**Product**
A bench-size, dual-stage, oil-sealed rotary vane vacuum pump with its own electric motor.

**Who needs it and why**
- Laboratories and small plants that run vacuum ovens, freeze dryers and load locks, or back a high-vacuum pump.
- They run it for days unattended. Their complaints are oil in the vacuum chamber after a power cut, water in the oil, and oil mist in the room.

**Goals and targets**
- Pumping speed: at least 17 m³/h on 60 Hz.
- Ultimate pressure: 0.1 Pa or lower.
- Must pump water vapour without it collecting in the oil.
- If power or drive fails, the inlet closes by itself within 1 s.
- No visible oil mist at the exhaust. Pressure inside the oil space never exceeds 0.5 bar gauge, even when exhaust maintenance is neglected.
- Oil charge: at least 1.2 l, for long change intervals.

**Must fit**
- Inlet and exhaust: KF25 to ISO 2861.
- Supply: 115 V, 60 Hz, single phase, one 15 A outlet, detachable cord with an IEC 60320 C13 connector.
- Protective earth path: 0.1 ohm at most.
- Bench space: 570 × 220 mm, 480 mm high, including everything on the exhaust but not hose or cord.
- Mass: 40 kg at most with oil, with a lifting point.

**Environment**
- Continuous duty in rooms at 5 to 40 °C.
- Air, water vapour and ordinary solvent vapour. Corrosive gases are trapped by the user.

**Business**
- 2,400 a year.
- Works cost: USD 900 at most, tooling spread over five years.

**Maker**
A medium-sized pump company with its own machining, grinding, gear cutting, sheet-metal, welding, painting and assembly. Foundries of every kind, forgers, moulders, extruders, powder-metal and rubber firms, and the usual catalogue suppliers are within reach.

**Design reasoning**

**Speed, and what turns it**

At 17 m³/h and the 1,720 rpm of a four-pole motor, the first stage must sweep 165 cm³ a turn. A belt drive at 500 rpm would need 567 cm³, more than three times the pump, and the mass limit is 40 kg. A two-pole motor would halve the volume, but even with the bore scaled down to 70 mm the vane tips would run at 12.6 m/s. I stay with four poles and direct drive: a bore of 88 gives 7.9 m/s.

The rotor is 76 across and 74 long. Two vanes trap about 12.5 cm² between them, so the stage sweeps 12.5 × 7.4 × 2 = 185 cm³ a turn, or 19.1 m³/h. The second stage gets gas that is already compressed, so it has the same bore and only 22 of length. At high inlet pressure that is too little, and a second reed valve blows the first stage's surplus straight into the oil case.

Gas work peaks near 0.37 bar at the inlet: 5.3 l/s × 37 kPa = 196 W. Vane friction and cold oil at 5 °C come on top. I take a standard 750 W flange motor, which gives 4.2 N·m. Over the keyway of the 16 mm coupling seat 13 mm of shaft remains, and the shear there is about 10 MPa.

**Four hundredths of a millimetre**

Ultimate pressure depends on the line where rotor and bore nearly touch. I set that gap at 0.04 mm. Putting the rotor on the motor's own shaft would save length, but the gap would then hang on the play of the motor's bearings. So the pump has its own three bronze bushes and a jaw coupling with free end play.

Cylinder and end plates are grey iron, the rotors nitrided steel. An aluminium cylinder would be lighter, but 50 K warmer it would open the 0.07 end play of the long rotor to about 0.11. Both chambers lie in one casting, 24 mm apart. Their offsets are turned 60° from each other, so one straight 12 mm passage serves as outlet of the first stage and inlet of the second.

The vanes are phenolic laminate, 25 high, and slide out by 12 at most, so over half stays in the slot. Springs press them out at low speed. The long vanes are 0.25 shorter than their chamber, because laminate grows more than iron when hot or wet.

Both reeds lie with their upper edge 6 mm under the lower oil mark, so oil seals them. Joints of the intake and the first stage lie partly above the oil and get FKM rings.

**When the current fails**

A spring-closed solenoid valve at the inlet would shut in a power cut, but would stay open if the coupling broke. I let the pump's own oil pressure hold the inlet open. Two gears on the front plate supply the bushes and a 22 mm piston under the inlet. The oil acts on the ring between piston and 10 mm stem, 302 mm². At the full 8 mm stroke the spring pushes back with 40 N and the vacuum over the stem adds 8 N: 48 / 302 gives 1.6 bar. After 5.5 mm the piston starts to uncover a spill port, which limits the pressure. When the shaft stops, a 1 mm jet bleeds the oil off, the spring lifts the shutter onto its seat, and the jet then lets air into the chambers.

For wet loads, a hand-turned ballast valve admits air through a check ball into the second stage, so the reed opens before the vapour condenses.

**Where the exhaust filter can stand**

The mist filter is 127 mm across its band clamp. Beside a pump 190 wide it would break the 220 limit; behind one 528 long, the 570 limit. It therefore stands on the exhaust port, on a KF25 joint. Gathered oil runs back through a duckbill valve. A clogged element lifts against a spring and uncovers bypass holes, at an estimated 0.25 bar.

**Heat against oil**

The oil case is cooled by a fan on the motor's coupling hub. It blows through two windows in the housing along the case's ribs. The ribs are 11 deep at a pitch of 13.2, so each 13.2 mm of height gains 22 mm of rib side. They also push the wall inward and take about 0.65 l from the sump. I accept that, because hot oil spoils the ultimate pressure.

At 0.5 bar the case is pushed off its joint with about 1,530 N, centred 20 above the shaft. Of the four M6 screws the upper two, at 36, take most of it, about 650 N each. Whether the joint then stays shut at its top, 78 higher, has to be worked out.

**What 2,400 a year and USD 900 ask for**

The cost aim settles the aluminium parts. Over five years 12,000 sets carry the dies, and die casting gives the housing's 4 mm walls, the ribs and the cored bosses with little milling. Sand castings would be heavier and need more cutting. Die casting asks for draft, slides for the side pockets, and stock on sealing faces. Housing and case are sealed with resin against porosity.

The iron parts are sand-cast, because they are thick and their running faces are ground anyway. Each chamber is ground with its floor in one holding and has a run-out there for the wheel. The gears are hobbed, as a pressing tool would serve few parts. The filter's two shells are one spun shape. Reeds, baffle, shroud and inlet plate are cut from sheet. Knob, fan and electrical box are moulded, the box in flame-retardant PC-ABS.

I buy the motor, coupling, clamps, filter element, relief valve, glass, seals, capacitors, mains inlet and the switch with its breaker. All wiring stays in the box on the motor, so the motor comes off with no wire undone.

**Order of assembly**

Piston, guide, shutter and inlet flange go into the housing. The pump module is built on its own: long rotor, end plate, short rotor, front plate, gears, reeds, baffle. Four M8 × 170 bolts pull the module onto the housing. The shaft seal goes in from the motor side. The case closes over the module. Motor, plate, shroud and fan come as one unit. Then come box and wiring, ballast valve, rails, filter, and last the lifting eye.

**Verdicts**

- Pumping speed: to be tested; the displacement of 19.1 m³/h leaves 11% for losses.
- Ultimate pressure: to be tested; I expect about 0.04 Pa.
- Water vapour: to be tested.
- Inlet closes within 1 s: to be tested; estimate 0.3 s with warm oil. For thick oil at 5 °C the time must be calculated, and the jet widened if it exceeds 1 s.
- Mist, and 0.5 bar with a clogged filter, mounted either way up: to be tested.
- Oil charge: met, 1.3 l at the upper mark against 1.2 l. A case that ended close behind the pump module would hold only 1.0 l, which is the price of the ribs. So it runs 20 mm further back: that adds 13 × 11.5 × 2 cm, or 0.3 l, for about half a kilo.
- KF25 ports: met, 40 across with a 15° taper and a 26.2 recess.
- 15 A outlet: to be tested; I estimate 10.5 A running. Detachable cord: met, a C14 inlet takes the C13 connector.
- Earth path: to be tested on every pump; serrated washers carry it into the motor's frame and the motor plate.
- Envelope: met, 528 × 199 × 436 mm against 570 × 220 × 480. The width runs from the filter's band to the opposite rail.
- Mass: met, 35 kg against 40, with room for 1.2 kg of oil on top; an M8 eye, rated for 140 kg, lifts it.
- Continuous duty at 40 °C: to be tested; I estimate the oil at 35 to 50 K over the room. A start at 5 °C is to be tested too.
- Solvent vapour: not shown. Acetone and other ketones swell FKM, so the brief must name the solvents before the seals are settled.
- Cost: not costed. Parts, labour and tooling are still to be summed against USD 900. Die castings, a standard motor, one shape for both filter shells and catalogue seals serve it.

A weak spot still open: the drain's thread ends 8 mm above the lowest part of the sump floor, so about 0.17 l stays unless the motor's end is lifted. Water sinks there, so the drain must move lower.

Another has its remedy: the filter has the same flange at both ends. Mounted upside down it fits, but its bypass cannot open, and behind a plain fill plug a clogged element could then burst the sight glass. A printed arrow won't prevent that, so a relief valve closes the fill port. It opens at 0.35 bar, above the filter's own bypass. To leave at 0.45 bar, the full 5.3 l/s of air needs about 36 mm² of opening, and the valve's bore of 10 has 79. When it opens it blows mist into the room; its cap turns the jet down.

design.py (build123d, millimetres) builds the pieces and their assembly, and ends with product, the parts list, where each made piece names the folder of its shop programs. Its other words: bodies: what moves as one, the first standing still; joins: how the copies of a body hold; joints: a tree, each at 0 in the pose drawn; after: joints that move first; holds_by: the pair that keeps a setting, or hand, or load; stops: copies that meet at the end of a range; couples: gears, screws, belts and cables; followers: pushed along until they touch; springs: their two ends; order: each copy with the way it comes from, and how far; show: about six seconds of the product at work; along: threaded on before the wire is fixed; limbs: a latch, tab or flap that bends as part of its piece; yearly: how many are made in a year; spec: the ratings, loads, sizes and flows of such a product; harnesses: wires and cables with their ends, holds and runs, cut to length; fills: oil, gas, sand, potting or vacuum in a vessel, not drawn. Part 1 of 3:

FILE: design.py
"""Two-stage oil-sealed rotary vane vacuum pump, 19 m3/h, with an oil mist filter."""
from functools import cache
from math import acos, cos, degrees, hypot, pi, radians, sin, sqrt, tan

from build123d import *

# x runs along the shaft from the housing's pump face; heights count from the shaft's axis.
AXIS_Z = 128
PITCH = {3: 0.5, 4: 0.7, 5: 0.8, 6: 1, 8: 1.25, 12: 1.75}
CLEAR = {3: 3.4, 4: 4.5, 5: 5.5, 6: 6.6, 8: 9}
PLAY, TIGHT, PIN_GRIP = 0.05, 0.04, 0.015
EDGE_BREAK, SHEET_BREAK = 0.4, 0.3  # on cut edges that a hand meets
BUSH_CLOSES = 0.03  # a bush's bore closes as it is pressed in


def slope(angle):
    return tan(radians(angle))


def polar(r, angle, centre=(0, 0)):
    """A place (y, z) at an angle from the top, in the sense in which the rotors turn."""
    return centre[0] - r * sin(radians(angle)), centre[1] + r * cos(radians(angle))


def pair(*spots):
    return [(side * a, b) for a, b in spots for side in (-1, 1)]


def grid(da, db, a=0, b=0):
    return [(a + i * da / 2, b + j * db / 2) for i in (-1, 1) for j in (-1, 1)]


# Base
RAIL_L, RAIL_W, RAIL_H, RAIL_T, RAIL_R, RAIL_MITRE = 340, 40, 20, 2, 3, 57
RAIL_X, RAIL_Y, RAIL_TIP, FOOT_SPAN, FOOT_D, FOOT_H = 35, 75, 1.5, 300, 24, 18
RAIL_BOLT_SPAN, RAIL_BOLT_Y, HEAD_HOLE = 32, 64, 11
RAIL_BOLTS, RAIL_HOLES = grid(RAIL_BOLT_SPAN, 2 * RAIL_BOLT_Y, RAIL_X), pair((RAIL_BOLT_SPAN / 2, RAIL_Y - RAIL_BOLT_Y))

# Housing and motor plate
HOUSE_L, HOUSE_W, TOP, BOTTOM, HOUSE_DRAFT = 77, 184, 118, FOOT_H + RAIL_H - AXIS_Z, 0.6
HOUSE_WALL, DECK, PAD, POST_D = 4, 5, 7, 16.5
AIR_LOW, AIR_HIGH, AIR_Y, AIR_W = -61, 26, 79, 8.4  # windows that lead the fan's air along the ribs
CLAMP_NOTCHES = pair((AIR_Y + 5.4, AIR_LOW + 12), (AIR_Y + 5.4, AIR_HIGH - 12))  # for the heads of the fixture's screws
PLATE_L, PLATE_T, PLATE_RIM, FLANGE_W, FLANGE_LOW = 14, 6, 4, 180, -83
PLATE_SLOTS, PLATE_SLOT_H, PLATE_SLOT_DRAFT = (51, -15), 46, 5  # the die's halves shut on each other at the slots' ends
PLATE_BOLTS, PLATE_SINK, PLATE_DOWELS, PLATE_VENTS = pair((72, 95), (64, -66)), 6, [(20, 95), (0, -72)], pair((76, 0))
SPIGOT_D, MOTOR_SHAFT, MOTOR_KEY_Z, MOTOR_BOLTS = 80, 19, -25, [polar(50, 45 + 90 * k) for k in range(4)]  # IEC 80 B14 face
SEAL_D, SEAL_X, SEAL_L, SEAL_LEAD = 30, 3, 7, 1  # DIN 3760 18 x 30 x 7
FAN_D, FAN_T, FAN_W, FAN_ROOT_R, FAN_BLADES, FAN_X, SHROUD_T, SHROUD_EYE = 116, 2, 9, 1, 8, 64.5, 1, 76
LABEL_W, LABEL_H, LABEL_T, LABEL_Z = 74, 195, 0.8, 15
EYE = (41, 0)

# Oil case
CASE_L, CASE_W, CASE_BOW, CASE_R, CASE_TOP, CASE_TOP_R, CASE_FLANGE = 202, 170, 11, 22, 112.5, 18, 8
CASE_WALL, CASE_DRAFT, CASE_PAD, DRAIN_BOSS = 4, 0.7, 101.3, 11  # the pad gives the top ports four turns of thread
RIB_TOP, RIB_PITCH, RIBS, RIB_DEPTH, RIB_TIP, RIB_ROOT, STEP_Z, RIB_LOW = 28, 13.2, 8, 11, 2.2, 3.8, 42.5, -78.5
CASE_BOLTS, CASE_LOW = pair((80.5, 36), (80.5, -72.2)), -85.5
CASE_FLOOR, CASE_THREAD = -78, 14
CASE_CORD, CORD_BENDS = [(74, -81.5), (74, STEP_Z), (85.5, STEP_Z), (85.5, 114)], [8, 5, 5, 12]  # it runs inside the screws
SIGHT_X, SIGHT_Z, SIGHT_W, SIGHT_H, SIGHT_RIM = -210, 12, 54, 118, 5
FRAME_T, FRAME_SCREWS, WINDOW_W, WINDOW_H, LEVEL_MARKS = 8, grid(38, 96), 14, 78, (29, -24)
GLASS_W, GLASS_H, GLASS_T, PAD_T, PAD_GAP, WASHER_T = 26, 90, 3, 1.5, 1.2, 1.5
FRAME_X = SIGHT_X + FRAME_T + 0.5
DRAIN, DRAIN_X, FILL, FILL_Z, PLUG_D, PLUG_SEAT = (-58, -62), -189, (-119, 40), 109, 16, 28  # a relief valve closes the fill port
EXHAUST, EXHAUST_Z, EXHAUST_M, EXHAUST_L, COLLAR_D, COLLAR_T = (-116, -40), 110, 30, 23, 38, 6
TOP_PORTS = [(FILL, FILL_Z, PLUG_SEAT + 2, PLUG_D), (EXHAUST, EXHAUST_Z, COLLAR_D + 2, EXHAUST_M)]

# KF25 to ISO 2861, and the inlet
KF_D, KF_RECESS, KF_RECESS_L, KF_RIM, KF_TAPER, KF_NECK, KF_BORE, KF_WEB = 40, 26.2, 2.5, 3, 15, 28, 24, 3.9
KF_BACK = KF_RIM + (KF_D - KF_NECK) / 2 * slope(KF_TAPER)
STUB_L, INLET, INLET_Z, INLET_W, INLET_T, INLET_SPAN = 34, (40, -53), 148, 72, 6, 59
INLET_SCREWS, STUB_COLLAR_D, STUB_COLLAR_T, STUB_SEAT = grid(INLET_SPAN, INLET_SPAN, *INLET), 31, 2, TOP + INLET_T - INLET_Z
CORD, GROOVE_W, GROOVE_H, INLET_RING, PORT_RING = 2.5, 3.3, 1.9, 62, 22

# Mist filter
SHELL_D, SHELL_H, SHELL_T, SHELL_R, SHELL_RIM, SHELL_CONE, SHELL_BOSS_D, SHELL_BOSS_H = 104, 63, 1.2, 13, 118, 4, 44, 3
STUB_OUT, FILTER_STUB_L, BAND_D, BAND_H = 21, 24, 127, 20
RIM_SEAL_T, RIM_GAP, ELEMENT_D, ELEMENT_H = 2, 1.6, 72, 90
PILOT_D, PILOT_BORE, PILOT_ROOT, ELEMENT_SEAT, PILOT_END = 20, 16, 29, 32, 52  # from the filter's lower flange
BYPASS_D, BYPASS_Z, RETURN_D, RETURN_Z = 6, 35.5, 4, 25.5
EXHAUST_FACE = EXHAUST_Z + WASHER_T + EXHAUST_L
FILTER_Z = EXHAUST_FACE + KF_WEB + STUB_OUT + SHELL_H + RIM_GAP / 2

# Pump module
BORE_D, ROTOR_D, SEAL_GAP, LONG, SHORT, MIDDLE = 88, 76, 0.04, 74, 22, 24
END_PLAY, VANE_PLAY, VANE_END_PLAY = 0.07, 0.1, {LONG: 0.25, SHORT: 0.1}  # laminate grows more than iron when hot or wet
RUN_OUT_D, RUN_OUT_W = BORE_D + 0.3, 1  # for the grinding wheel, at each chamber's floor
OFFSET = (BORE_D - ROTOR_D) / 2 - SEAL_GAP
TRANSFER_ANGLE, SEAL_TURN = -60, 30  # the passage lies before the long stage's sealing line, and behind the short one's
LONG_CENTRE, SHORT_CENTRE = polar(-OFFSET, TRANSFER_ANGLE + SEAL_TURN), polar(-OFFSET, TRANSFER_ANGLE - SEAL_TURN)
CYLINDER_L, FRONT_T, END_T, END_SINK, END_BOSS, END_RIB, END_POCKET = SHORT + MIDDLE + LONG, 23, 11, 2.5, 30, 23, 26
BUSH_D, FRONT_BUSH_D, SET_BACK, JOURNAL, SHAFT_D, HUB_SEAT, SHAFT_END = 26, 24, 0.5, 20, 18, 16, 36
BUSH_DRAIN, BUSH_FEED = 7, 16  # from the long stage; the drain leads the oil to the short stage, which takes the air out of it
OIL_HOLE, OIL_RING_W, OIL_RING_H, RECESS_D, RECESS_H = 3, 2, 1, 30, 2
VANE_T, VANE_H, SLOT_FLOOR, SPRING_HOLE, SPRING_LEAD, SPRING_SEAT, SPRING_DIP, SPRING_SPAN = 8, 25, 12.5, 4.8, 5.5, {LONG: 6, SHORT: 18}, 1, 40
TIE_BOLTS, DOWELS, DOWEL_D, DOWEL_HOLE, DOWEL_LEAD = [*pair((42, -46)), (-15, 55), (40, 54)], [(12, 56), (-27, -55)], 6, 13, 11
DOWEL_SLIP, DOWEL_SLOT = DOWEL_D + 0.02, 7  # the end plate slips onto one dowel, and has a slot for the other
STACK_SCREWS, STACK_THREAD = [(24, 56), (-12, -60)], 11  # they keep the module together off the housing
MODULE_TOP, TIE_THREAD, DUCT_THREAD, JET_SEAT, JET_SINK, JET_L = 65, 18, 10, 13, 2, 6
GALLERY, GALLERY_D, INTAKE_W, INTAKE_L, CORD_LAND = (-44, 50), 18, 16, 28, 2.5
INTAKE = [GALLERY, (GALLERY[0] / 2, GALLERY[1] / 2)]
TRANSFER, TRANSFER_D = polar(48, TRANSFER_ANGLE), 12
LONG_OUTLET, LONG_OUTLET_L = [TRANSFER, polar(33, TRANSFER_ANGLE)], 24  # every port leaves over half of a vane's length on the wall
SHORT_INLET, SHORT_INLET_L = [TRANSFER, polar(37, TRANSFER_ANGLE + 25)], 8
VALVE_FACE, VALVE_Z, VALVE_PORTS, PORT_D, PORT_L, PORT_RISE = 57, -26, (-SHORT / 2, -72), 9, 32, 10  # both reeds lie under the lowest oil level
REED_L, REED_W, REED_T, REED_CLAMP, REED_HOLES, REED_PORT, STOP_T, STOP_ANGLE = 54, 16, 0.3, 19, (5, 14), 47, 1.5, 5
BAFFLE_L, BAFFLE_W, BAFFLE_HOOD, BAFFLE_Z, BAFFLE_T, BAFFLE_LEG, BAFFLE_FOOT, BAFFLE_HOLES = 113, 65, 19, 73, 2, 36, 38, (8, 28)
REED_SCREWS = [(VALVE_Z, x - REED_PORT + s) for x in VALVE_PORTS for s in REED_HOLES]
BAFFLE_SCREWS = [(BAFFLE_FOOT, s - CYLINDER_L) for s in BAFFLE_HOLES]
OIL_DUCT, MAIN_D, DUCT_D, DUCT_R, DUCT_SEAT, DUCT_SINK, STRAINER, STRAINER_D, JET_D = (0, 51), 8, 5, 60, 8, 12, (14, -66), 12, 1
GEAR_M, GEAR_TEETH, IDLER_TEETH, GEAR_T, BACKLASH, IDLER_PIN, IDLER_HOLE, DRIVE_PIN, IDLER_ANGLE = 1, 32, 20, 6, 0.1, 8, 17, 4, 135
IDLER = polar(GEAR_M * (GEAR_TEETH + IDLER_TEETH) / 2, IDLER_ANGLE)
MESH = polar(GEAR_M * GEAR_TEETH / 2, IDLER_ANGLE)
ROTOR_KEY, PUMP_KEY, MOTOR_KEY, KEY_DEPTH = (6, 14), (5, 20), (6, 20), {5: 3, 6: 3.5}  # DIN 6885
HUB_D, HUB_L, HUB_GAP, JAW_GAP, HUB_SCREW = 40, 25, 16, 2, 7  # jaw coupling of size 19
MOTOR_HUB_X = SHAFT_END + HUB_GAP + HUB_L
FAN_SCREW = MOTOR_HUB_X - HUB_SCREW - FAN_X

# Anti-suckback valve
ROOM_D, ROOM_FLOOR, GALLERY_L, GUIDE_D, GUIDE_L, GUIDE_H = 42, 40.5, 31, 25, 12, 20
PISTON_D, PISTON_L, PISTON_TOP, PISTON_POCKET, LIFT, STEM_D, STEM_L, STEM_RING = 22, 20, 21, 14, 8, 10, 49, 20
PISTON_FLOOR = PISTON_TOP - PISTON_L - LIFT
FEED, SPILL, VENT = (INLET[1], 24), (INLET[1], PISTON_TOP - LIFT), (INLET[1], PISTON_FLOOR + 3)
STEM_GROOVE, STEM_HOLE, PEG_D, PEG_HOLES = 7.3, 32, 3, pair((6, 0))  # a bar through the gallery holds the stem while a peg key turns the shutter
SHUTTER_D, SHUTTER_T, SHUTTER_RING, SHUTTER_GAP, SHUTTER_GROOVE, SHUTTER_NOSE = 31, 4, 21, 4.3, 4, 5.5
SHUTTER_L = INLET_Z - STUB_L - SHUTTER_GAP - PISTON_TOP - STEM_L

# Gas ballast
BALLAST, BALLAST_D, BALLAST_T, BALLAST_SPAN, KNOB_D, KNOB_SKIRT, KNOB_H, GRIP_W = (38, 55), 48, 9, 38, 30, 9.5, 18, 13
HUB_TOP, HUB_OUT, CHAMBER_D, CHAMBER_H, SPINDLE_M, SPINDLE_BORE, BALLAST_LIFT = 18.5, 18, 16, 5, 10, 8, 1.5
HUB_THREAD_TOP, HUB_CORE, HUB_CORE_TOP, RING_LEAD = 11.5, SPINDLE_M - 1, 13, 20
SPINDLE_L, SPINDLE_END, SPINDLE_FLAT, KNOB_SEAT, KNOB_WALL = 23, 7.5, 5, 4, 2
AIR_DUCT, CHECK, BALLAST_PORT, BALLAST_PORT_D, BALLAST_PORT_L = (BALLAST[1], 84), (22, -32), polar(39.5, -150), 3.5, 13
SEAT_D, SEAT_GRIP, SEAT_L, SEAT_X, SEAT_BORE, CHECK_D, CHECK_L, BALL_D, BALL_LIFT = 8, 0.03, 4, 8, 3, 4.2, 19, 5, 1
BALL_X = SEAT_X - CHECK_D / 2 + BALL_D / sqrt(2)
BALL_ROOM = BALL_X + BALL_LIFT + sqrt(BALL_D**2 - CHECK_D**2) / 2
BALLAST_SCREWS = [(BALLAST[0], BALLAST[1] + side * BALLAST_SPAN / 2) for side in (-1, 1)]
OIL_GROOVES = [[polar(7, IDLER_ANGLE + 90, MESH), polar(16, IDLER_ANGLE + 90, MESH), (0, -50), STRAINER],
               [polar(7, IDLER_ANGLE - 90, MESH), polar(16, IDLER_ANGLE - 90, MESH), (-30, FEED[1]), FEED], [(-30, FEED[1]), OIL_DUCT]]
SEAL_RELIEF, SEAL_RELIEF_W, SEAL_RELIEF_H = [(0, 0), (8, -14), (10, -42), (28, -62)], 3, 1.5  # opens the shaft seal's room to the sump
AIR_GROOVE, GROOVE_DEPTH, OIL_GROOVE_W, AIR_GROOVE_W = [AIR_DUCT, (52, 10), CHECK], 4, 6, 4

# Motor and its box
MOTOR_X, MOTOR_D, MOTOR_L, FIN_R, FIN_PITCH, FIN_L = HOUSE_L + SHROUD_T + PLATE_L, 134, 182, 82, 8.8, 147
MOTOR_PADS, PAD_Y, PAD_Z, COWL_D, COWL_X, COWL_STEP, COWL_CONE, COWL_END = (43, 106), 76, 49, 172, 151, 177, 208, 226
BOX_X, BOX_L, BOX_W, BOX_H, BOX_SKIRT, BOX_WALL, BOX_Z = 186, 176, 112, 30, 10, 2.5, 88
LID_RIM, LID_H, LID_CROWN, LID_SCREWS = 3, 9, 4.5, grid(166, 102)
BOX_SCREWS, BOX_WINDOW, SOCKET_X, SWITCH_X, PANEL_Z = grid(58, 56, -24), (-24, 0), -20, -61, 16
BOX_CUTOUTS = [(SOCKET_X, 27.4, 19.8), (SWITCH_X, 30.2, 11.2)]  # IEC 60320 C14 inlet and rocker switch
CAPACITORS, CAPACITOR_EARS, CAPACITOR_TAB = [(52, -24), (47, 22)], [(-35, 0), (0, 23)], 11
CAPACITOR_SCREWS = [(x + u, y + v) for (x, y), (u, v) in zip(CAPACITORS, CAPACITOR_EARS)]

# Terminals and the tie point in the box
TAB_W, TAB_T, TAB_L = 4.8, 0.8, 6  # blade terminals to IEC 61210
SOCKET_L, SOCKET_TABS = 18, {"L": (-7, -2), "PE": (0, 3), "N": (7, -2)}
SWITCH_L, SWITCH_TABS = 25, {"line": (-8, 0), "load": (8, 0)}
CAPACITOR_FACE, CAPACITOR_TABS = -30, pair((8, 22))
BOARD, BOARD_H, POST_PITCH, POST_ROOT, POST_SEAT, POST_L = (-24, -7), 5, 14, 2, 2.2, 9.5  # the motor's board stands clear of the inlet's receptacles
POSTS = {name: (BOARD[0] + i * POST_PITCH, BOARD[1] + side * POST_PITCH / 2)  # U: main winding, Z: auxiliary winding, V: starting switch
         for side, row in ((1, ("Z2", "U2", "V2")), (-1, ("U1", "V1", "Z1"))) for i, name in enumerate(row, -1)}
LINKS, LINK_T, RING_T, LOCK_T = [("Z2", "U2"), ("U1", "V1")], 0.8, 0.8, 0.8  # these links set the sense of rotation
RING_WAYS = {"Z2": (-1, 0, 0), "V2": (1, 0, 0), "U1": (0, -1, 0), "V1": (0, -1, 0), "Z1": (0, -1, 0)}
EARTH, EARTH_SEAT = (-40, 16), 3  # a bare boss lifts the earth's ring over the box's floor
TIE_MOUNT, MOUNT_SPAN, MOUNT_W, MOUNT_H, MOUNT_FLOOR, LOOP_Z = (-72, -24), 18, 9, 8, 2, 25  # the mains wires loop over the posts, clear of the lid
MOUNT_HOLES = [(0, side * MOUNT_SPAN / 2) for side in (-1, 1)]
MOUNT_SCREWS = [(TIE_MOUNT[0] + u, TIE_MOUNT[1] + v) for u, v in MOUNT_HOLES]
MAINS_WIRE, MOTOR_AMPS, CAPACITOR_WIRE, RUN_AMPS = "AWG14 600 V", 10.5, "AWG18 600 V", 2.6  # the mains wires bear the breaker's 15 A

UP, ADD, CUT = (Align.CENTER, Align.CENTER, Align.MIN), Mode.ADD, Mode.SUBTRACT


def across(x):
    return Plane.YZ.offset(x)


def level(z):
    return Plane.XY.offset(z)


def flank(y):
    return Plane.XZ.offset(-y)


def rise(plane, sketch, length, taper=0, mode=ADD):
    """Extrudes a sketch from a plane, with its normal or against it; the draft narrows it."""
    solid = extrude(sketch, abs(length), dir=(0, 0, 1), taper=taper, mode=Mode.PRIVATE)
    add(plane * (solid if length > 0 else solid.mirror(Plane.XY)), mode=mode)


def bosses(plane, spots, d, length, taper=0, mode=ADD):
    with BuildSketch() as sketch:
        with Locations(*spots):
            Circle(d / 2)
    rise(plane, sketch.sketch, length, taper, mode)


def holes(plane, spots, d, depth, taper=0):
    bosses(plane, spots, d, depth, taper, CUT)


def tapped(plane, spots, d, depth):
    """Blind threads; the tap drill goes two pitches further."""
    holes(plane, spots, d, depth)
    holes(plane, spots, d - PITCH[d], depth + 2 * PITCH[d] * depth / abs(depth))


def block(plane, spots, w, h, r, length, taper=0, mode=ADD):
    with BuildSketch() as sketch:
        with Locations(*spots):
            if 2 * r == min(w, h):
                SlotOverall(max(w, h), 2 * r, rotation=90 * (h > w))
            else:
                RectangleRounded(w, h, r) if r else Rectangle(w, h)
    rise(plane, sketch.sketch, length, taper, mode)


def slots(path, width):
    with BuildSketch(mode=Mode.PRIVATE) as sketch:
        for a, b in zip(path, path[1:]):
            SlotCenterPoint((Vector(a) + Vector(b)) / 2, b, width)
    return sketch.sketch


def groove(plane, path, width, depth):
    extrude(plane * slots(path, width), depth, mode=CUT)


def cord_groove(plane, track):
    rise(plane, Face(track.offset_2d(GROOVE_W / 2), [track.offset_2d(-GROOVE_W / 2)]), -GROOVE_H, mode=CUT)


def keyway(seat, size, z):
    block(flank(seat / 2), [(0, z)], *size, size[0] / 2, KEY_DEPTH[size[0]], mode=CUT)


def ring_groove(plane, spot, d, depth):
    with BuildSketch(plane) as sketch:
        with Locations(spot):
            Circle(d / 2 + GROOVE_W)
            Circle(d / 2, mode=CUT)
    extrude(sketch.sketch, depth, mode=CUT)


def turned(profile, mode=ADD, arc=360):
    """Revolves points (r, z) about z."""
    with BuildSketch(Plane.XZ) as sketch:
        Polygon(*profile, align=None)
    revolve(sketch.sketch, Axis.Z, arc, mode=mode)


def tube(outer, inner, length):
    with BuildPart() as part:
        Cylinder(outer / 2, length, align=UP)
        Cylinder(inner / 2, length, align=UP, mode=CUT)
    return part.part


# ---- Base
def make_rail():
    run = RAIL_H * slope(RAIL_MITRE)
    with BuildPart() as part:
        block(across(-RAIL_L / 2), [(0, RAIL_H / 2)], RAIL_W, RAIL_H, RAIL_R, RAIL_L)
        block(across(-RAIL_L / 2), [(0, RAIL_H / 2)], RAIL_W - 2 * RAIL_T, RAIL_H - 2 * RAIL_T, RAIL_R - RAIL_T, RAIL_L, mode=CUT)
        with BuildSketch(Plane.XZ):
            Polygon((RAIL_L / 2, 0), (RAIL_L / 2, RAIL_H), (RAIL_L / 2 - run, RAIL_H), align=None)
            mirror(about=Plane.YZ)
        extrude(amount=RAIL_W, both=True, mode=CUT)
        block(level(0), pair((RAIL_L / 2, 0)), 2 * RAIL_TIP, RAIL_W, 0, RAIL_H, mode=CUT)
        holes(level(0), pair((FOOT_SPAN / 2, 0)), CLEAR[6], RAIL_T)
        holes(level(0), RAIL_HOLES, CLEAR[6], RAIL_H)
        holes(level(0), RAIL_HOLES, HEAD_HOLE, RAIL_T)
    return part.part


# ---- Housing
def valve_tower(outside, low, high):
    """A wall round a bore under the inlet. It runs out to the deck, and a pocket from the pump face hollows that run."""
    spot = [(INLET[1], (low + high) / 2 + 10)]
    with BuildPart() as tower:
        block(across(DECK - 1), spot, outside + 1.4, high - low + 20, outside / 5.5, HOUSE_L, 1)
        block(level(low), [(INLET[0] - outside / 2, INLET[1])], 2 * outside, outside + 2, outside / 2, high - low, mode=Mode.INTERSECT)
    return tower.part


def housing_room():
    """Seen from the motor: pads for screws lie along the walls, and webs tie the posts of the dowels to them."""
    low, high = BOTTOM + HOUSE_WALL, TOP - HOUSE_WALL
    with BuildSketch() as room:
        with Locations((0, (low + high) / 2)):
            RectangleRounded(HOUSE_W - 2 * HOUSE_WALL, high - low, 1.5)
        with Locations(*[(y, TOP) for _, y in INLET_SCREWS[:2] + BALLAST_SCREWS], *pair((RAIL_BOLT_Y, BOTTOM))):
            RectangleRounded(12, 2 * PAD, 2, mode=CUT)
        for y, z in PLATE_DOWELS:
            SlotCenterPoint((y, z * 1.3), (y, z), 2.5, mode=CUT)
    return room.sketch


def housing_casting(stock=0):
    y, face, top, deck = INLET[1], across(-stock), level(TOP + stock), across(DECK - 1)
    with BuildPart() as pockets:
        for low, high, r in ((ROOM_FLOOR, TOP - 2 * PAD, 6), (ROOM_FLOOR + PAD, TOP - PAD, 3)):  # the case's cord passes the lower corner
            block(face, [(y, (low + high) / 2)], ROOM_D, high - low, r, INLET[0], 1.5)
        block(face, [(y - 7, ROOM_FLOOR)], 10, 9, 2, INLET[0] - ROOM_D / 2, 1.5)
        bosses(across(INLET[0]), [GALLERY], GALLERY_D + 15.5, -INLET[0] - 1, 1.5, CUT)
        holes(level(ROOM_FLOOR - 6), [INLET], ROOM_D + 2 * HOUSE_WALL, TOP)
        bosses(face, [GALLERY], GALLERY_D - 1, GALLERY_L - 2, 1.5)
        holes(level(ROOM_FLOOR - 1), [INLET], ROOM_D + 2, TOP)
        block(face, [(y, (SPILL[1] + VENT[1]) / 2)], PISTON_D + 2, SPILL[1] - VENT[1] + 8, 3, INLET[0], 1.5)
        block(face, [(y + 1, FEED[1] + 3)], PISTON_D + 1, 13, 3, INLET[0], 1.5)
        holes(level(PISTON_FLOOR - 9), [INLET], PISTON_D + 9, ROOM_FLOOR - PISTON_FLOOR + 8)
    with BuildPart() as part:
        block(across(HOUSE_L + stock), [(0, (TOP + BOTTOM) / 2)], HOUSE_W, TOP - BOTTOM + 12, 3, -HOUSE_L - 2 * stock, HOUSE_DRAFT)
        split(bisect_by=top, keep=Keep.BOTTOM)
        split(bisect_by=Plane((0, 0, BOTTOM - stock), z_dir=(slope(HOUSE_DRAFT) * bool(stock), 0, 1)), keep=Keep.TOP)
        rise(across(HOUSE_L + 1), housing_room(), DECK - HOUSE_L - 1, 1, CUT)
        add(valve_tower(ROOM_D + 2 * HOUSE_WALL, ROOM_FLOOR - HOUSE_WALL, TOP - 1))
        add(valve_tower(PISTON_D + 10, PISTON_FLOOR - 6, ROOM_FLOOR - 1))
        block(deck, [(EYE[1], TOP - 9)], 13, 16, 6, EYE[0] + 4, 1)
        block(deck, [(AIR_DUCT[0], (AIR_DUCT[1] + TOP) / 2 - 3)], 9, TOP - AIR_DUCT[1] + 3, 4, BALLAST[0] + 2, 1)
        for spots, d in ((PLATE_BOLTS[:1], POST_D - 2), (PLATE_BOLTS[1:] + PLATE_DOWELS, POST_D)):  # the first leans on the valve room, and has no core
            bosses(deck, spots, d, HOUSE_L - DECK + 1 + stock, 1)
        bosses(deck, TIE_BOLTS, 16, 20, 2)
        bosses(deck, DOWELS, 12, 12, 2)
        block(deck, [(u * 1.03, z) for u, z in CASE_BOLTS], 16, 13, 6, 16, 2)
        bosses(deck, [(0, 0)], SEAL_D + 12, SEAL_X + SEAL_L - DECK + 1, 2)
        add(pockets.part, mode=CUT)
        holes(top, [INLET], ROOM_D, ROOM_FLOOR - TOP - stock, 1)
        holes(level(ROOM_FLOOR), [INLET], PISTON_D - 1, PISTON_FLOOR - ROOM_FLOOR + 0.5, 1)
        holes(top, [EYE], 6.2, -18, 2)
        holes(across(SEAL_X + SEAL_L), [(0, 0)], SEAL_D - 1, DECK - SEAL_X - SEAL_L, 2)
        holes(face, PLATE_BOLTS[1:] + PLATE_DOWELS, 11.5, HOUSE_L - 21 + stock, 1.5)
        holes(face, [(EYE[1], TOP - 11)], 7.5, EYE[0] - 9 + stock, 1.5)
        for spots, d, depth in ((TIE_BOLTS, 6.3, 19), (CASE_BOLTS, 4.6, 14), (DOWELS, 5.2, 9)):
            holes(face, spots, d, depth, 2)
        for spots, d, depth in ((PLATE_BOLTS[:1], 4.6, 19), (PLATE_BOLTS[1:], 4.6, 15), (PLATE_DOWELS, 5.2, 13)):
            holes(across(HOUSE_L + stock), spots, d, -depth - stock, 2)
        block(face, pair((AIR_Y + AIR_W / 2, (AIR_LOW + AIR_HIGH) / 2)), AIR_W, AIR_HIGH - AIR_LOW, 2, DECK + stock, 2, CUT)
        block(face, CLAMP_NOTCHES, 10.8, 11, 2, 4.5 + stock, 2, CUT)
    return part.part


def make_housing():
    face, back, top = across(0), across(HOUSE_L), level(TOP)
    with BuildPart() as part:
        add(housing_casting())
        milled = [part.faces().group_by(axis)[end].sort_by(SortBy.AREA)[-1] for axis in (Axis.X, Axis.Z) for end in (0, -1)]
        chamfer({edge for side in milled for edge in side.outer_wire().edges()}, EDGE_BREAK)
        tapped(face, TIE_BOLTS, 8, TIE_THREAD)
        tapped(face, CASE_BOLTS, 6, CASE_THREAD)
        holes(face, DOWELS, DOWEL_D, DOWEL_LEAD)
        holes(face, [GALLERY], GALLERY_D, GALLERY_L)
        ring_groove(face, GALLERY, PORT_RING, GROOVE_H)
        holes(face, [(0, 0)], SHAFT_D + 1, SEAL_X + 1)
        groove(face, SEAL_RELIEF, SEAL_RELIEF_W, SEAL_RELIEF_H)
        holes(face, [FEED, SPILL, VENT], DUCT_D, INLET[0] - 7)
        holes(face, [AIR_DUCT], DUCT_D, BALLAST[0] + 1)
        holes(across(SEAL_X), [(0, 0)], SEAL_D, SEAL_L)
        holes(across(SEAL_X + SEAL_L), [(0, 0)], SEAL_D + 2 * SEAL_LEAD * slope(30), -SEAL_LEAD, 30)
        tapped(back, PLATE_BOLTS, 6, -13)
        holes(back, PLATE_DOWELS, DOWEL_D - PIN_GRIP, -DOWEL_HOLE)
        ring_groove(top, INLET, INLET_RING, -GROOVE_H)
        tapped(top, INLET_SCREWS, 5, -10)
        tapped(top, BALLAST_SCREWS, 4, -9)
        holes(top, [EYE], 8, -20)
        holes(top, [BALLAST], DUCT_D, AIR_DUCT[1] - TOP - 1)
        holes(level(ROOM_FLOOR), [INLET], GUIDE_D, -GUIDE_L)
        holes(level(ROOM_FLOOR), [INLET], PISTON_D, PISTON_FLOOR - ROOM_FLOOR)
        holes(level(BOTTOM), RAIL_BOLTS, 6, 12)
    return part.part


def motor_plate_casting(stock=0):
    middle, height, rim, back = [(0, (TOP + FLANGE_LOW) / 2)], TOP - FLANGE_LOW, PLATE_L - PLATE_T, across(PLATE_L + stock)
    with BuildPart() as part:
        block(across(-stock), middle, FLANGE_W, height, 4, PLATE_L + 2 * stock, 1.5)
        with BuildSketch(mode=Mode.PRIVATE) as room:
            with Locations(*middle):
                RectangleRounded(FLANGE_W - 2 * PLATE_RIM, height - 2 * PLATE_RIM, 2)
            with Locations(*PLATE_BOLTS):
                Circle(9.5, mode=CUT)
            with Locations(*PLATE_DOWELS):
                Circle(5, mode=CUT)
        rise(across(-stock), room.sketch, rim + stock, 2, CUT)
        block(across(-stock), pair(*[(FLANGE_W / 2, z) for z in PLATE_SLOTS]), 14, PLATE_SLOT_H, 0, rim + stock, PLATE_SLOT_DRAFT, CUT)
        block(back, PLATE_VENTS, 8, 70, 3, -PLATE_T - 1, 2, CUT)
        holes(back, [(0, 0)], SPIGOT_D - 1, -PLATE_T - 1, 2)
        holes(back, PLATE_BOLTS, 13, -PLATE_SINK - stock, 2)
        holes(across(PLATE_L - PLATE_SINK), PLATE_BOLTS, CLEAR[6] + 0.6, -PLATE_L, 2)
        holes(back, PLATE_DOWELS, DOWEL_D - 0.8, -PLATE_L - 1, 2)
    return part.part


def make_motor_plate():
    with BuildPart() as part:
        add(motor_plate_casting())
        holes(across(0), [(0, 0)], SPIGOT_D, PLATE_L)
        holes(across(0), MOTOR_BOLTS, CLEAR[6], PLATE_L)
        holes(across(0), PLATE_DOWELS, DOWEL_D, PLATE_L)
    return part.part


def make_shroud():
    """The fan draws through the motor plate's slots and this eye, and blows out through the housing's windows."""
    low = BOTTOM + HOUSE_WALL / 2
    with BuildPart() as part:
        block(level(0), [(0, (TOP + low) / 2)], FLANGE_W, TOP - low, 4, SHROUD_T)
        chamfer(part.edges().group_by(Axis.Z)[-1], SHEET_BREAK)
        holes(level(0), [(0, 0)], SHROUD_EYE, SHROUD_T)
        holes(level(0), PLATE_BOLTS + PLATE_DOWELS, CLEAR[6], SHROUD_T)
    return part.part


def fan_moulding():
    with BuildPart() as part:
        bosses(level(0), [(0, 0)], FAN_D, FAN_T)
        bosses(level(FAN_T), [(0, 0)], HUB_D + 5, FAN_W, 1)
        with BuildSketch(level(FAN_T)):
            with PolarLocations(HUB_D / 2, FAN_BLADES, 180 / FAN_BLADES):
                Rectangle((FAN_D - HUB_D) / 2 - FAN_ROOT_R - 0.5, FAN_T, align=(Align.MIN, Align.CENTER))
        extrude(amount=FAN_W, taper=1)
        roots = part.faces().filter_by(Plane.XY).sort_by(Axis.Z)[1].inner_wires()[0].edges()
        at_collar = part.edges().filter_by_position(Axis.Z, FAN_T + 1, FAN_W).sort_by_distance((0, 0, 0))[:2 * FAN_BLADES]
        fillet(roots + at_collar, FAN_ROOT_R)
        holes(level(0), [(0, 0)], HUB_D - 0.5, FAN_T + FAN_W, 1)
    return part.part


def make_fan():
    """A paddle wheel on the motor's hub, whose set screw passes through its collar."""
    with BuildPart() as part:
        add(fan_moulding())
        holes(level(0), [(0, 0)], HUB_D - 2 * TIGHT, FAN_T + FAN_W)
        holes(flank(HUB_D), [(0, FAN_SCREW)], CLEAR[5], HUB_D)
    return part.part


def make_side_panel():
    with BuildPart() as part:
        block(level(0), [(0, 0)], LABEL_W, LABEL_H, 1, LABEL_T)
        chamfer(part.edges().group_by(Axis.Z)[-1], SHEET_BREAK)
    return part.part


# ---- Oil case
@cache
def case_plan(inset=0):
    """Seen from above; it runs on past the joint face."""
    corner = (CASE_BOW - CASE_L, CASE_W / 2 - (CASE_L - CASE_BOW) * slope(1))
    start = (30, CASE_W / 2 + 30 * slope(1))
    with BuildSketch() as sketch:
        with BuildLine():
            Polyline(corner, start, (start[0], -start[1]), (corner[0], -corner[1]))
            ThreePointArc(corner, (-CASE_L, 0), (corner[0], -corner[1]))
        make_face()
        fillet(sketch.vertices().group_by(Axis.X)[0], CASE_R)
        if inset:
            offset(amount=-inset)
    return sketch.sketch


def case_form(inset, low, high, top_r, low_r):
    with BuildPart() as part:
        extrude(case_plan(inset), 150, both=True)
        split(bisect_by=Plane((0, 0, high), z_dir=(-slope(CASE_DRAFT), 0, 1)), keep=Keep.BOTTOM)
        split(bisect_by=Plane((0, 0, low), z_dir=(slope(CASE_DRAFT), 0, 1)), keep=Keep.TOP)
        for end, r in ((-1, top_r), (0, low_r)):
            if r:
                fillet(part.faces().sort_by(Axis.Z)[end].edges().sort_by(Axis.X)[:-1], r)
    return part.part


def drain_boss():
    """The wall round the drain's thread stays whole, in the sump and at the foot of the ribs."""
    bosses(across(DRAIN_X), [DRAIN], PLUG_D + 2 * CASE_WALL, DRAIN_BOSS, 2, CUT)


def case_grooves():
    path = Wire(case_plan().edges().sort_by(Axis.X)[:-1])
    start = max(path.vertices(), key=lambda v: (v.X, v.Y))
    with BuildPart() as part:
        with BuildSketch(Plane(start, x_dir=(-slope(1), 1, 0), z_dir=(1, slope(1), 0))) as sketch:
            with BuildLine():
                points = [(2, STEP_Z + 1), (-RIB_DEPTH, STEP_Z)]
                for z in (RIB_TOP - k * RIB_PITCH for k in range(RIBS)):
                    Polyline(*points, (-RIB_DEPTH, z + RIB_ROOT / 2), (-RIB_TIP / 2, z + RIB_TIP / 2))
                    ThreePointArc((-RIB_TIP / 2, z + RIB_TIP / 2), (-0.1, z), (-RIB_TIP / 2, z - RIB_TIP / 2))
                    points = [(-RIB_TIP / 2, z - RIB_TIP / 2), (-RIB_DEPTH, z - RIB_ROOT / 2)]
                Polyline(*points, (-RIB_DEPTH, RIB_LOW + 1), (2, RIB_LOW), (2, STEP_Z + 1))
            make_face()
            fillet(sketch.vertices().group_by(Axis.X)[0], 1)
        sweep(path=path)
        block(across(DRAIN_X + 6), [(DRAIN[0], DRAIN[1] - 4)], 36, 43, 6, -25, 2, CUT)
        drain_boss()
    return part.part


def case_flange():
    with BuildSketch() as sketch:
        with Locations((0, (TOP + CASE_LOW) / 2)):
            RectangleRounded(FLANGE_W, TOP - CASE_LOW, 4)
        with Locations(*pair((AIR_Y + 10, (AIR_LOW + AIR_HIGH) / 2))):
            Rectangle(20, AIR_HIGH - AIR_LOW, mode=CUT)
    return sketch.sketch


@cache
def case_room():
    with BuildPart() as part:
        add(case_form(CASE_WALL, STEP_Z + CASE_WALL, CASE_TOP - CASE_WALL, CASE_TOP_R - CASE_WALL, 0))
        add(case_form(CASE_WALL + RIB_DEPTH, CASE_FLOOR, STEP_Z + 15, 0, 4))
        block(across(FRAME_X + 22), [(0, SIGHT_Z - 5)], SIGHT_W + 1, SIGHT_H - 8, 4, CASE_WALL - 22, 2)
        bosses(across(FRAME_X), [(y, z + SIGHT_Z) for y, z in FRAME_SCREWS], 9, 12.5, 2, CUT)
        drain_boss()
        block(across(-CASE_L), pair((FILL[1], CASE_PAD + 8)), 40, 16, 4, CASE_L + EXHAUST[0] + 20, 0.6, CUT)
    return part.part


def case_casting(stock=0):
    with BuildPart() as part:
        add(case_form(0, FLANGE_LOW, CASE_TOP, CASE_TOP_R, 0))
        add(case_grooves(), mode=CUT)
        block(across(-CASE_L + 18), [(0, SIGHT_Z)], SIGHT_W + 2 * SIGHT_RIM + 2, SIGHT_H + 2 * SIGHT_RIM + 2, 9, SIGHT_X + CASE_L - 18, 2)
        fillet(part.faces().sort_by(Axis.X)[0].edges(), 2)
        split(bisect_by=across(stock), keep=Keep.BOTTOM)
        rise(across(stock), case_flange(), -CASE_FLANGE - stock, 2)
        add(case_room(), mode=CUT)
        block(across(SIGHT_X), [(0, SIGHT_Z)], SIGHT_W + 1.5, SIGHT_H + 1.5, 5, FRAME_X - SIGHT_X, 2, CUT)
        block(across(FRAME_X), [(0, SIGHT_Z)], WINDOW_W, WINDOW_H, WINDOW_W / 2, CASE_WALL + 1, 2, CUT)
        block(across(-CASE_L), [(DRAIN[0], DRAIN[1] - PLUG_SEAT / 2)], PLUG_SEAT, 2 * PLUG_SEAT, PLUG_SEAT / 2, CASE_L + DRAIN_X, 3, CUT)
        holes(across(DRAIN_X), [DRAIN], PLUG_D - 2.5, 14, 2)
        for spot, z, seat, d in TOP_PORTS:
            holes(level(CASE_TOP), [spot], seat, z - CASE_TOP, 3)
            holes(level(z), [spot], d - 2.5, -12, 2)
    return part.part


def case_track():
    with BuildLine(mode=Mode.PRIVATE) as line:
        FilletPolyline(*CASE_CORD, *[(-y, z) for y, z in CASE_CORD[::-1]], radius=CORD_BENDS + CORD_BENDS[::-1], close=True)
    return line.wire()


def make_oil_case():
    with BuildPart() as part:
        add(case_casting())
        cord_groove(across(0), case_track())
        holes(across(0), CASE_BOLTS, CLEAR[6], -CASE_FLANGE)
        tapped(across(FRAME_X), [(y, z + SIGHT_Z) for y, z in FRAME_SCREWS], 4, 8)
        holes(across(DRAIN_X), [DRAIN], PLUG_D, 14)
        for spot, z, _, d in TOP_PORTS:
            holes(level(z), [spot], d, -12)
    return part.part


def make_sight_frame():
    with BuildPart() as part:
        block(level(0), [(0, 0)], SIGHT_W, SIGHT_H, 4, FRAME_T, 1.5)
        block(level(0), [(0, 0)], GLASS_W + 2, GLASS_H + 2, GLASS_W / 2 + 1, GLASS_T + 2 * PAD_GAP, 3, CUT)
        block(level(FRAME_T), [(0, 0)], WINDOW_W + 6, WINDOW_H + 6, WINDOW_W / 2 + 3, -3, 45, CUT)
        holes(level(FRAME_T), FRAME_SCREWS, CLEAR[4] + 0.5, -FRAME_T, 2)
        holes(level(FRAME_T), FRAME_SCREWS, 9, -2.2, 45)
        block(level(FRAME_T), pair(*[(16, z) for z in LEVEL_MARKS]), 9, 1.6, 0, -0.5, 20, CUT)
    return part.part


def make_sight_gasket():
    with BuildPart() as part:
        block(level(0), [(0, 0)], GLASS_W + 1.5, GLASS_H + 1.5, GLASS_W / 2 + 0.75, PAD_T)
        block(level(0), [(0, 0)], WINDOW_W + 2, WINDOW_H + 2, WINDOW_W / 2 + 1, PAD_T, mode=CUT)
    return part.part


# ---- Ports and mist filter; the KF25 face lies on z = 0
KF_OUTSIDE = [(KF_D / 2, 0), (KF_D / 2, -KF_RIM), (KF_NECK / 2, -KF_BACK)]
KF_INSIDE = [(KF_BORE / 2, -KF_RECESS_L), (KF_RECESS / 2, -KF_RECESS_L), (KF_RECESS / 2, 0)]
EXHAUST_END, RELIEF_W = -EXHAUST_L - 13, 3.15


def make_kf_stub(length):
    with BuildPart() as part:
        turned([*KF_OUTSIDE, (KF_NECK / 2, -length), (KF_BORE / 2, -length), *KF_INSIDE])
    return part.part


def make_inlet_stub():
    """Its collar sets it square on the plate; its end is the shutter's seat."""
    with BuildPart() as part:
        add(make_kf_stub(STUB_L))
        add(Pos(0, 0, STUB_SEAT) * tube(STUB_COLLAR_D, KF_BORE, STUB_COLLAR_T))
    return part.part


PILOT = [(KF_NECK / 2, -ELEMENT_SEAT), (PILOT_D / 2, -ELEMENT_SEAT), (PILOT_D / 2, 2 - PILOT_END), (PILOT_D / 2 - 1, -PILOT_END)]


def make_filter_inlet():
    """Its pilot guides the element further than that can lift; a clogged element uncovers the cross holes."""
    with BuildPart() as part:
        turned([*KF_OUTSIDE, *PILOT, (PILOT_BORE / 2, -PILOT_END), (PILOT_BORE / 2, -PILOT_ROOT), (KF_BORE / 2, -PILOT_ROOT), *KF_INSIDE])
        holes(flank(PILOT_D), [(0, -BYPASS_Z)], BYPASS_D, 2 * PILOT_D)
        holes(across(-PILOT_D), [(0, -BYPASS_Z)], BYPASS_D, 2 * PILOT_D)
        holes(across(0), [(0, -RETURN_Z)], RETURN_D, KF_NECK)
    return part.part


def make_exhaust_flange():
    r = EXHAUST_M / 2
    with BuildPart() as part:
        turned([*KF_OUTSIDE, (KF_NECK / 2, COLLAR_T - EXHAUST_L), (COLLAR_D / 2, COLLAR_T - EXHAUST_L), (COLLAR_D / 2, -EXHAUST_L), (r - 1.1, -EXHAUST_L),
                (r - 1.1, -EXHAUST_L - RELIEF_W), (r, -EXHAUST_L - RELIEF_W), (r, EXHAUST_END + 1), (r - 1, EXHAUST_END), (KF_BORE / 2, EXHAUST_END),
                *KF_INSIDE])
        holes(flank(COLLAR_D / 2), [(0, COLLAR_T / 2 - EXHAUST_L)], PEG_D, PEG_D)  # for a hook spanner
    return part.part


def make_inlet_plate():
    with BuildPart() as part:
        block(level(0), [(0, 0)], INLET_W, INLET_W, 2, INLET_T)
        holes(level(0), [(0, 0)], KF_NECK + 0.2, INLET_T)
        holes(level(0), grid(INLET_SPAN, INLET_SPAN), CLEAR[5], INLET_T)
    return part.part


def shell_line():
    """The inside of a filter shell, from its neck to its rim."""
    r, z, boss = SHELL_D / 2 - SHELL_T, SHELL_H - SHELL_T, SHELL_BOSS_D / 2
    with BuildLine() as line:
        FilletPolyline((KF_NECK / 2 + 0.1, SHELL_T), (boss - 2, SHELL_T), (boss + 3, SHELL_T + SHELL_BOSS_H), (r, SHELL_T + SHELL_BOSS_H + SHELL_CONE / 2),
            (r, z + SHELL_T), (SHELL_RIM / 2, z + SHELL_T),
                       radius=[4, 4, SHELL_R, 3.6])
    return line.line


def make_filter_shell():
    with BuildPart() as part:
        with BuildSketch(Plane.XZ):
            with BuildLine():
                add(shell_line())
                offset(amount=SHELL_T, side=Side.RIGHT)
            make_face()
        revolve(axis=Axis.Z)
    return part.part


def make_rim_seal():
    return tube(SHELL_RIM + 4, SHELL_D + 3, RIM_SEAL_T)


# ---- Pump module; z is the shaft's axis, and the drive side lies on z = 0
@cache
def module_outline(front=False):
    with BuildSketch() as sketch:
        for spots, r in (([LONG_CENTRE], BORE_D / 2 + 10), ([SHORT_CENTRE], BORE_D / 2 + 7), ([GALLERY], GALLERY_D / 2 + 10), (TIE_BOLTS[:2], 10.5),
                         ([DOWELS[1], STACK_SCREWS[1]], 8.5)):
            with Locations(*spots):
                Circle(r)
        Polygon((0, VALVE_Z - 11), (VALVE_FACE + 3, VALVE_Z - 11), (VALVE_FACE + 3, 51), (45, MODULE_TOP), (-36, MODULE_TOP), (-36, 0), align=None)
        if front:
            SlotCenterPoint((FEED[0], FEED[1] + 8), FEED, 29)
            SlotCenterPoint((AIR_DUCT[0] - 3, 50), AIR_DUCT, 18)
            SlotCenterPoint((STRAINER[0], -55), STRAINER, 19)
        offset(amount=4)
        offset(amount=-4)
    return sketch.sketch


def end_track():
    """A cord runs round the long stage and its ports."""
    with BuildSketch(mode=Mode.PRIVATE) as sketch:
        with Locations(LONG_CENTRE):
            Circle(BORE_D / 2)
        add([slots(INTAKE, GALLERY_D), slots(LONG_OUTLET, TRANSFER_D)])
        offset(amount=CORD_LAND + GROOVE_W / 2 + 5)
        offset(amount=-5)
    return sketch.wire()


def duct_mouth(angle, z):
    return Plane((*polar(DUCT_R, angle), z), z_dir=(*polar(1, angle), 0))


def oil_way(mouth):
    """A drilling to the seat of a bush, with a thread for its plug."""
    holes(mouth, [(0, 0)], DUCT_SEAT, DUCT_SINK)
    holes(mouth, [(0, 0)], DUCT_SEAT, -1, 59)
    holes(mouth, [(0, 0)], 6, -DUCT_THREAD)
    holes(mouth, [(0, 0)], DUCT_D, JOURNAL / 2 - DUCT_R)


FRONT_FEED, END_FEED, JET_Z = duct_mouth(0, -(FRONT_T + GEAR_T) / 2), duct_mouth(0, -BUSH_FEED), BUSH_FEED - MIDDLE - SHORT
MIDDLE_DRAIN, END_DRAIN = duct_mouth(TRANSFER_ANGLE, BUSH_DRAIN - MIDDLE - SHORT), duct_mouth(TRANSFER_ANGLE, -BUSH_DRAIN)
PORT_MOUTHS = [Plane((VALVE_FACE, VALVE_Z, z), z_dir=(1, -slope(PORT_RISE), 0)).offset(1) for z in VALVE_PORTS]


def cylinder_casting(stock=0):
    with BuildPart() as part:
        parting = level(-SHORT - MIDDLE / 2)
        rise(parting, module_outline(), SHORT + MIDDLE / 2 + stock, 1)
        rise(parting, module_outline(), -LONG - MIDDLE / 2 - stock, 1)
    return part.part

def make_cylinder():
    front, back, side = level(0), level(-CYLINDER_L), across(VALVE_FACE)
    with BuildPart() as part:
        add(cylinder_casting())
        split(bisect_by=side, keep=Keep.BOTTOM)
        holes(front, [SHORT_CENTRE], BORE_D, -SHORT)
        holes(back, [LONG_CENTRE], BORE_D, LONG)
        holes(level(-SHORT), [SHORT_CENTRE], RUN_OUT_D, RUN_OUT_W)
        holes(level(-SHORT - MIDDLE), [LONG_CENTRE], RUN_OUT_D, -RUN_OUT_W)
        for spots, d in (([(0, 0)], BUSH_D), ([GALLERY], GALLERY_D), ([TRANSFER], TRANSFER_D), ([OIL_DUCT], MAIN_D), (TIE_BOLTS, CLEAR[8])):
            holes(front, spots, d, -CYLINDER_L)
        ring_groove(front, GALLERY, PORT_RING, -GROOVE_H)
        groove(back, INTAKE, INTAKE_W, INTAKE_L)
        groove(back, LONG_OUTLET, TRANSFER_D, LONG_OUTLET_L)
        groove(front, SHORT_INLET, TRANSFER_D, -SHORT_INLET_L)
        for end, way in ((front, -1), (back, 1)):
            holes(end, DOWELS, DOWEL_D - PIN_GRIP, way * DOWEL_HOLE)
            tapped(end, STACK_SCREWS, 6, way * STACK_THREAD)
        for d, depth in ((6.8, MODULE_TOP - JOURNAL / 2), (8, DUCT_THREAD), (JET_SEAT, JET_SINK)):
            holes(flank(MODULE_TOP), [(0, JET_Z)], d, depth)
        oil_way(MIDDLE_DRAIN)
        for mouth in PORT_MOUTHS:
            holes(mouth, [(0, 0)], PORT_D, -PORT_L)
        tapped(side, REED_SCREWS + BAFFLE_SCREWS, 4, -8.5)
    return part.part


def front_plate_casting(stock=0):
    with BuildPart() as part:
        rise(level(stock), module_outline(True), -FRONT_T - 2 * stock, 1.2)
    return part.part


def make_front_plate():
    back = level(0)
    with BuildPart() as part:
        add(front_plate_casting())
        holes(back, [(0, 0)], FRONT_BUSH_D, -FRONT_T)
        holes(back, [(0, 0)], GEAR_M * (GEAR_TEETH + 2) + 2 * PLAY, -GEAR_T)
        holes(back, [IDLER], GEAR_M * (IDLER_TEETH + 2) + 2 * PLAY, -GEAR_T)
        holes(back, [IDLER], IDLER_PIN - PIN_GRIP, -IDLER_HOLE)
        for path in OIL_GROOVES:
            groove(back, path, OIL_GROOVE_W, -GROOVE_DEPTH)
        groove(back, AIR_GROOVE, AIR_GROOVE_W, -GROOVE_DEPTH)
        for d, depth in ((SEAT_D, SEAT_X), (BALL_D + 1, BALL_ROOM), (CHECK_D, CHECK_L)):
            holes(back, [CHECK], d, -depth)
        for spots, d in (([GALLERY], GALLERY_D), (TIE_BOLTS, CLEAR[8]), (STACK_SCREWS, CLEAR[6]), (DOWELS, DOWEL_D), ([OIL_DUCT], DUCT_D), ([STRAINER], 10.2)):
            holes(back, spots, d, -FRONT_T)
        holes(back, STACK_SCREWS, HEAD_HOLE, END_T - FRONT_T)
        holes(level(-FRONT_T), [BALLAST_PORT], BALLAST_PORT_D, BALLAST_PORT_L)
        holes(level(-FRONT_T), [STRAINER], STRAINER_D, 13)
        oil_way(FRONT_FEED)
    return part.part


def end_plate_casting(stock=0):
    with BuildPart() as part:
        rise(level(stock), module_outline(), -END_T - END_SINK - stock, 1.2)
        bosses(level(-END_T), [(0, 0)], BUSH_D + 14, END_T - END_BOSS, 3)
        block(level(-END_T), [(0, (MODULE_TOP - 1) / 2)], 15, MODULE_TOP - 1, 2, END_T - END_RIB, 2)
    return part.part


END_VENT = OIL_HOLE / 2 - END_POCKET  # lets the bush's oil back to the sump


def dowel_slot():
    """It points at the other dowel: it keeps the plate from turning, and takes up an error in the dowels' distance."""
    way = (Vector(DOWELS[0]) - Vector(DOWELS[1])).normalized()
    return [tuple(Vector(DOWELS[1]) + way * side * (DOWEL_SLOT - DOWEL_SLIP) / 2)[:2] for side in (-1, 1)]


def make_end_plate():
    face = level(0)
    with BuildPart() as part:
        add(end_plate_casting())
        holes(face, [(0, 0)], BUSH_D, -END_POCKET)
        cord_groove(face, end_track())
        for spots, d in ((TIE_BOLTS, CLEAR[8]), (STACK_SCREWS, CLEAR[6]), (DOWELS[:1], DOWEL_SLIP)):
            holes(face, spots, d, -END_T - END_SINK)
        groove(face, dowel_slot(), DOWEL_SLIP, -END_T - END_SINK)
        holes(level(-END_T), TIE_BOLTS, 15, -END_SINK)
        holes(level(-END_T), STACK_SCREWS, HEAD_HOLE, -END_SINK)
        holes(face, [OIL_DUCT], DUCT_D, -BUSH_FEED)
        holes(face, [TRANSFER], DUCT_D, -BUSH_DRAIN)
        oil_way(END_FEED)
        oil_way(END_DRAIN)
        holes(flank(0), [(0, END_VENT)], OIL_HOLE, BUSH_D)
    return part.part


# Seat, journal, length and the places of the oil holes; both ends stand back from the running faces
MAIN_BUSH = BUSH_D, JOURNAL, MIDDLE - 2 * SET_BACK, (BUSH_DRAIN - SET_BACK, BUSH_FEED - SET_BACK)
FRONT_BUSH = FRONT_BUSH_D, SHAFT_D, FRONT_T - GEAR_T - 2 * SET_BACK, ((FRONT_T - GEAR_T) / 2 - SET_BACK,)


def make_bush(seat, journal, length, oil):
    with BuildPart() as part:
        add(tube(seat + TIGHT, journal + BUSH_CLOSES, length))
        chamfer(part.edges().filter_by(GeomType.CIRCLE), 0.4)
        for z in oil:
            ring_groove(level(z - OIL_RING_W / 2), (0, 0), seat - 2 * OIL_RING_H, OIL_RING_W)
            holes(flank(seat), [(0, z)], OIL_HOLE, seat)
    return part.part


def make_check_seat():
    r, cone = (SEAT_D + SEAT_GRIP) / 2, (CHECK_D - SEAT_BORE) / 2
    with BuildPart() as part:
        turned([(SEAT_BORE / 2, 0), (r, 0), (r, SEAT_L - 0.3), (r - 0.3, SEAT_L), (CHECK_D / 2, SEAT_L), (SEAT_BORE / 2, SEAT_L - cone)])
    return part.part


def spring_places(length):
    return [0] if length == SHORT else [-SPRING_SPAN / 2, SPRING_SPAN / 2]


def rotor_body(length):
    """About its middle, with two vane slots."""
    with BuildPart() as part:
        Cylinder(ROTOR_D / 2, length - END_PLAY)
        block(level(-length), pair((SLOT_FLOOR + ROTOR_D / 2, 0)), ROTOR_D, VANE_T, 0, 2 * length, mode=CUT)
    return part.part


# Along the shaft from the long rotor's middle
SHAFT_ZERO, SHORT_Z = LONG / 2 + MIDDLE + SHORT + FRONT_T, LONG / 2 + MIDDLE + SHORT / 2
PIN_Z, PIN_HOLE, PIN_DEPTH, GEAR_KEYWAY = SHAFT_ZERO - GEAR_T / 2, DRIVE_PIN + 0.03, 3.5, 2.7
KEY_Z, HUB_Z = SHAFT_ZERO + SHAFT_END - HUB_L / 2, SHAFT_ZERO + SHAFT_END - HUB_L
TAIL = [((JOURNAL - PLAY) / 2, SET_BACK - LONG / 2 - MIDDLE), ((JOURNAL - PLAY) / 2, (END_PLAY - LONG) / 2)]
